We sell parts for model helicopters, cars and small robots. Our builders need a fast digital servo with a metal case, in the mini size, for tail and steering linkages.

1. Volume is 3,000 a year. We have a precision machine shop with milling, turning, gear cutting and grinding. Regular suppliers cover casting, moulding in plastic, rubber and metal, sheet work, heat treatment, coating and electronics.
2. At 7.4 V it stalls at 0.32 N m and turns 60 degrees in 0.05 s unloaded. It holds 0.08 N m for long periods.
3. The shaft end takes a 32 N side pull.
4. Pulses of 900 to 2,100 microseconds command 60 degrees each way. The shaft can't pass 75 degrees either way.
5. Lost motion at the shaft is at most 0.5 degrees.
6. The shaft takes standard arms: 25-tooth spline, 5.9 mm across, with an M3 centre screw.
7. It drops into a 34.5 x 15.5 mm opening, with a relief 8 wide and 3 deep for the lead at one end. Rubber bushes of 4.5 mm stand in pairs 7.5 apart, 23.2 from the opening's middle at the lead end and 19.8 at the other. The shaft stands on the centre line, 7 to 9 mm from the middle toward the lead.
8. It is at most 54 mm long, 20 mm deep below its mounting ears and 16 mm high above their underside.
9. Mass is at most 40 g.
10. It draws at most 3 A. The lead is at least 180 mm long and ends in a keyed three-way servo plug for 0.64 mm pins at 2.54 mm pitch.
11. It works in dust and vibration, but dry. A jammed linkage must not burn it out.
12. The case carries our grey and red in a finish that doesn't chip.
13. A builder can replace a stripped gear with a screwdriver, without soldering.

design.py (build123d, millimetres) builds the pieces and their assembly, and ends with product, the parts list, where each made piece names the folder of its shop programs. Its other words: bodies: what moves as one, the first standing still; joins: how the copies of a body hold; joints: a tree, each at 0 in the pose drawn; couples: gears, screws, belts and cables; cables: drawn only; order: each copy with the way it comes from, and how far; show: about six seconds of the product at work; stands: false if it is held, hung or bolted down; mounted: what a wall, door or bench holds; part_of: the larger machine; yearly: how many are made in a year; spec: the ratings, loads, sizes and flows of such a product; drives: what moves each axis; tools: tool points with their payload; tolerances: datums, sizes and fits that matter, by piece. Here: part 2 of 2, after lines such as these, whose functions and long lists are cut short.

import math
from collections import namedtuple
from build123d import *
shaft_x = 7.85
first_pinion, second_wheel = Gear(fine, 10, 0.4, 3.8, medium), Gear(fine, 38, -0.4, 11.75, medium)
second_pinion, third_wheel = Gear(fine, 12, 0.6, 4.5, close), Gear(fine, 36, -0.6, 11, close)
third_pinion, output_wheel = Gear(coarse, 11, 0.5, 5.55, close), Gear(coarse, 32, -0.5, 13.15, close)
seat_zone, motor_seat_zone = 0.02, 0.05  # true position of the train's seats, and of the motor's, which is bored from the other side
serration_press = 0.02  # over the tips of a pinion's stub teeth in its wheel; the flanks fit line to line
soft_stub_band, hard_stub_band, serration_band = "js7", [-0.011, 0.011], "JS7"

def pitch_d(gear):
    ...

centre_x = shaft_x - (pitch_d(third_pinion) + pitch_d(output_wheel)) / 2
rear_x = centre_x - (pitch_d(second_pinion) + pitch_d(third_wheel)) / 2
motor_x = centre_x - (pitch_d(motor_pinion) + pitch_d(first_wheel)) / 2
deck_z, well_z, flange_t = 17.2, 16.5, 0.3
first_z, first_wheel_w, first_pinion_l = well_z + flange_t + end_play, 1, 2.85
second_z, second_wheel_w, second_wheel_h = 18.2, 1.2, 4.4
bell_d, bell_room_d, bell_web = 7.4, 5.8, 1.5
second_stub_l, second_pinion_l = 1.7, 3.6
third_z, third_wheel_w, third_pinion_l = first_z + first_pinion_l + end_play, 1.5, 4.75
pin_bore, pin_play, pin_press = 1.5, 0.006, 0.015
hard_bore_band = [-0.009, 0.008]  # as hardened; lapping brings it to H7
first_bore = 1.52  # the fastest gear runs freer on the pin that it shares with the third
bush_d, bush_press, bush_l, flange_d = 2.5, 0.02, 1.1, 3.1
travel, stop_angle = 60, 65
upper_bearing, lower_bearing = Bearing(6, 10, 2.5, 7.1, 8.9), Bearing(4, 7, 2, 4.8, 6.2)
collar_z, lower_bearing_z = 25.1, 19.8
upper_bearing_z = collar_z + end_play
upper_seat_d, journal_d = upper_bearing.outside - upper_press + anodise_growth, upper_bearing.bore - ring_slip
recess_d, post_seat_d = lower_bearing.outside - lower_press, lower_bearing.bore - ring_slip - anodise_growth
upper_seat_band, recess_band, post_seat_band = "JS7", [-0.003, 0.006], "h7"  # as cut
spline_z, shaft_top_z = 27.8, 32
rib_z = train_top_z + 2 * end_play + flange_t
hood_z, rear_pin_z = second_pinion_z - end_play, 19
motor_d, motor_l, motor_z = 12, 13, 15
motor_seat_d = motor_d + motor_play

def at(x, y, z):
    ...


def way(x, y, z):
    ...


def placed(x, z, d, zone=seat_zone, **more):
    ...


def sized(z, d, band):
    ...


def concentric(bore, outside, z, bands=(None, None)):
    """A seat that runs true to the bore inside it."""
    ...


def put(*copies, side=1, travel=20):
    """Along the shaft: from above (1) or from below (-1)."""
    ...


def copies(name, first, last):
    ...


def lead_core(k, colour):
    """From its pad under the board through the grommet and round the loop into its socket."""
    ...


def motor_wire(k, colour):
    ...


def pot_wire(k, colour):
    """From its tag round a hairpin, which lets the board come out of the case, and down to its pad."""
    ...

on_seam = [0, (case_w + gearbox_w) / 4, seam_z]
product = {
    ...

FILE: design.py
    # The seats that set the centres of the meshes, from the seam, the output's axis and the rear pin's; and the bands of the fits
    "tolerances": {
        "Middle case": {"datums": [on_seam, [shaft_x + post_seat_d / 2, 0, lower_bearing_z + 1], [rear_x - pin_bore / 2, 0, rear_pin_z + 1]],
                        "features": [placed(shaft_x, lower_bearing_z + 1, post_seat_d, size=post_seat_band), placed(centre_x, well_z - 1, bush_d, size="H7"),
                                     placed(rear_x, rear_pin_z + 1, pin_bore, size="H7"), placed(motor_x, motor_z - 1, motor_seat_d, motor_seat_zone)]},
        "Top case": {"datums": [on_seam, [shaft_x + upper_seat_d / 2, 0, upper_bearing_z + 1], [rear_x - bush_d / 2, 0, rib_z + 1]],
                     "features": [placed(shaft_x, upper_bearing_z + 1, upper_seat_d, size=upper_seat_band),
                                  *[placed(x, rib_z + 1, bush_d, size="H7") for x in (centre_x, rear_x)]]},
        "Pin bush": concentric(pin_bore, bush_d + bush_press, -bush_l / 2),
        "First pinion": concentric(first_bore, pitch_d(first_pinion), first_wheel_w / 2, (None, soft_stub_band)),
        "Second pinion": concentric(pin_bore, pitch_d(second_pinion), second_stub_l / 2, (hard_bore_band, hard_stub_band)),
        "Third pinion": concentric(pin_bore, pitch_d(third_pinion), third_wheel_w / 2, (hard_bore_band, hard_stub_band)),
        "First wheel": sized(first_wheel_w / 2, pitch_d(first_pinion) - serration_press, serration_band),
        "Second wheel": sized(second_wheel_h - bell_web / 2, pitch_d(second_pinion) - serration_press, serration_band),
        "Third wheel": sized(third_wheel_w / 2, pitch_d(third_pinion) - serration_press, serration_band),
        "Output gear": sized(lower_bearing.width / 2, recess_d, recess_band),
    },
    # Behind lead and bridge the motor gives 4.0 mN m: x 153.4 x 66% = 0.40 N m at stall, and the rated 0.32 down to 52%; it holds 0.08 for good.
    # Against the train's drag it runs at 31000 rpm: 60 degrees in 0.05 s. Teeth and pins run in a synthetic PTFE grease, NLGI 1, -40 to 120 C.
    # The controller brakes the shaft inside 60 degrees; the lug meets the stop block at 65.
    "drives": [{"joint": "output", "by": ["Motor stator-1", "Motor rotor-1"], "rated": 0.08, "peak": 0.32, "speed": 1200, "brake": False}],
    "tools": [{"on": "Output gear-1", "at": at(shaft_x, 10, shaft_top_z), "payload_kg": 0.8}],  # on the host's arm, 10 from the axis
    # Rails: 7.4 V from the host's receiver, 2 A at stall, on the lead's red and brown cores (26 AWG) to the bridge Q1 to Q4;
    #   3.3 V, 6 mA, from the regulator U2 to the controller U1 and the potentiometer.
    # Motor: bridge Q1 to Q4 (5 A) by the two wires that plug into J2, the red one where the board's underside is marked red. Potentiometer: U1's converter by the three wires from RV1.
    #   U1 drives the low sides' gates with its own 3.3 V, and waits 30 microseconds after a high side before it turns on that leg's low side.
    # Command: 900 to 2100 microsecond pulses on the orange core to U1's capture input.
    # Reversal at speed: U1 first shorts the motor through the bridge's low sides for 15 ms, which keeps the draw under 3 A.
    # Stall time-out: after 1 s of full drive with the potentiometer standing still (the winding 45 K warmer), U1 opens the bridge for 20 s,
    #   or until the command turns back.
    # There is no brake and no stop button: the host cuts the supply. No wire crosses the joint.
    "cables": [
        *[lead_core(k, colour) for k, colour in enumerate(("#5e2a20", "#ee2a1c", "#ff8c2a"))],
        *[motor_wire(k, colour) for k, colour in enumerate(("red", "black"))],
        *[pot_wire(k, colour) for k, colour in enumerate(("red", "white", "black"))],
    ],
    "order": [
        {"put": ["Middle case-1"]},
        put("Pin bush-1", "Rear pin-1"),
        put("Centre pin-1"),
        {"group": "sensor", "steps": [{"put": ["Potentiometer-1", "Potentiometer shaft-1"]}, put("Foam block-1", side=-1)]},
        put("@sensor", side=-1, travel=30),
        put(*copies("Short screw", 7, 8), side=-1),
        # An anvil bears on the rear end of the shaft while the pinion is pressed on
        {"group": "motor", "steps": [{"put": ["Motor stator-1", "Motor rotor-1"]}, put("Motor pinion-1")]},
        put("@motor", side=-1, travel=25),
        put(*copies("Short screw", 5, 6)),
        {"group": "board", "steps": [{"put": ["Control board-1"]}, put(*copies("Motor socket", 1, 2))]},
        put("@board", side=-1),
        put(*copies("Motor plug", 1, 2), side=-1),  # on the ends of the motor's wires
        put("Grommet-1", side=-1),
        # Hardening and pressing move the bores of pinions and upper bushes by up to 0.02: once pressed, each is lapped to a plug gauge
        {"group": "first gear", "steps": [{"put": ["First wheel-1"]}, put("First pinion-1")]},
        put("@first gear"),
        {"group": "second gear", "steps": [{"put": ["Second wheel-1"]}, put("Second pinion-1")]},
        put("@second gear"),
        # The potentiometer's flats are set along the case, and the output gear goes on at mid-travel
        {"group": "output", "steps": [{"put": ["Output gear-1"]}, put("Coupling-1", side=-1), put("Lower inner ring-1", "Lower outer ring-1", side=-1)]},
        put("@output"),
        {"group": "third gear", "steps": [{"put": ["Third pinion-1"]}, put("Third wheel-1")]},
        put("@third gear"),
        # Stop block and journal guide the top case before the pins meet their bushes
        {"group": "top", "steps": [{"put": ["Top case-1"]}, put(*copies("Pin bush", 2, 3), side=-1), put("Upper inner ring-1", "Upper outer ring-1", side=-1)]},
        put("@top"),
        put(*copies("Long screw", 1, 4)),
        {"group": "cover", "steps": [{"put": ["Bottom cover-1"]}, put("Motor film-1", "Thermal pad-1")]},
        put("@cover", side=-1),
        put(*copies("Short screw", 1, 4), side=-1),
        put("Label-1"),
        # The sockets are crimped to the lead before they are latched into the housing
        {"put": ["Plug housing-1", *copies("Plug socket", 1, 3)], "from": [0, 0, 1], "travel": 10},
    ],
    "show": [{"move": {"output": travel}, "seconds": 1.2}, {"move": {"output": -travel}, "seconds": 2}, {"move": {"output": travel / 2}, "seconds": 1.2},
             {"move": {"output": -travel / 2}, "seconds": 0.8}, {"move": {"output": 0}, "seconds": 0.8}],
    "stands": False,
    "mounted": ["Top case-1"],
    "part_of": "radio-controlled model",
    "spec": {"grams": 30, "volts": 7.4, "watts": 14.6, "mates": [["Output gear-1", "M3"]],
             "loads": [{"joint": "output", "newton_metres": 0.32},
                       {"on": "Output gear-1", "newtons": 32, "way": way(0, 1, 0), "at": at(shaft_x, 0, shaft_top_z)}]},  # stalled on an arm of 10
}
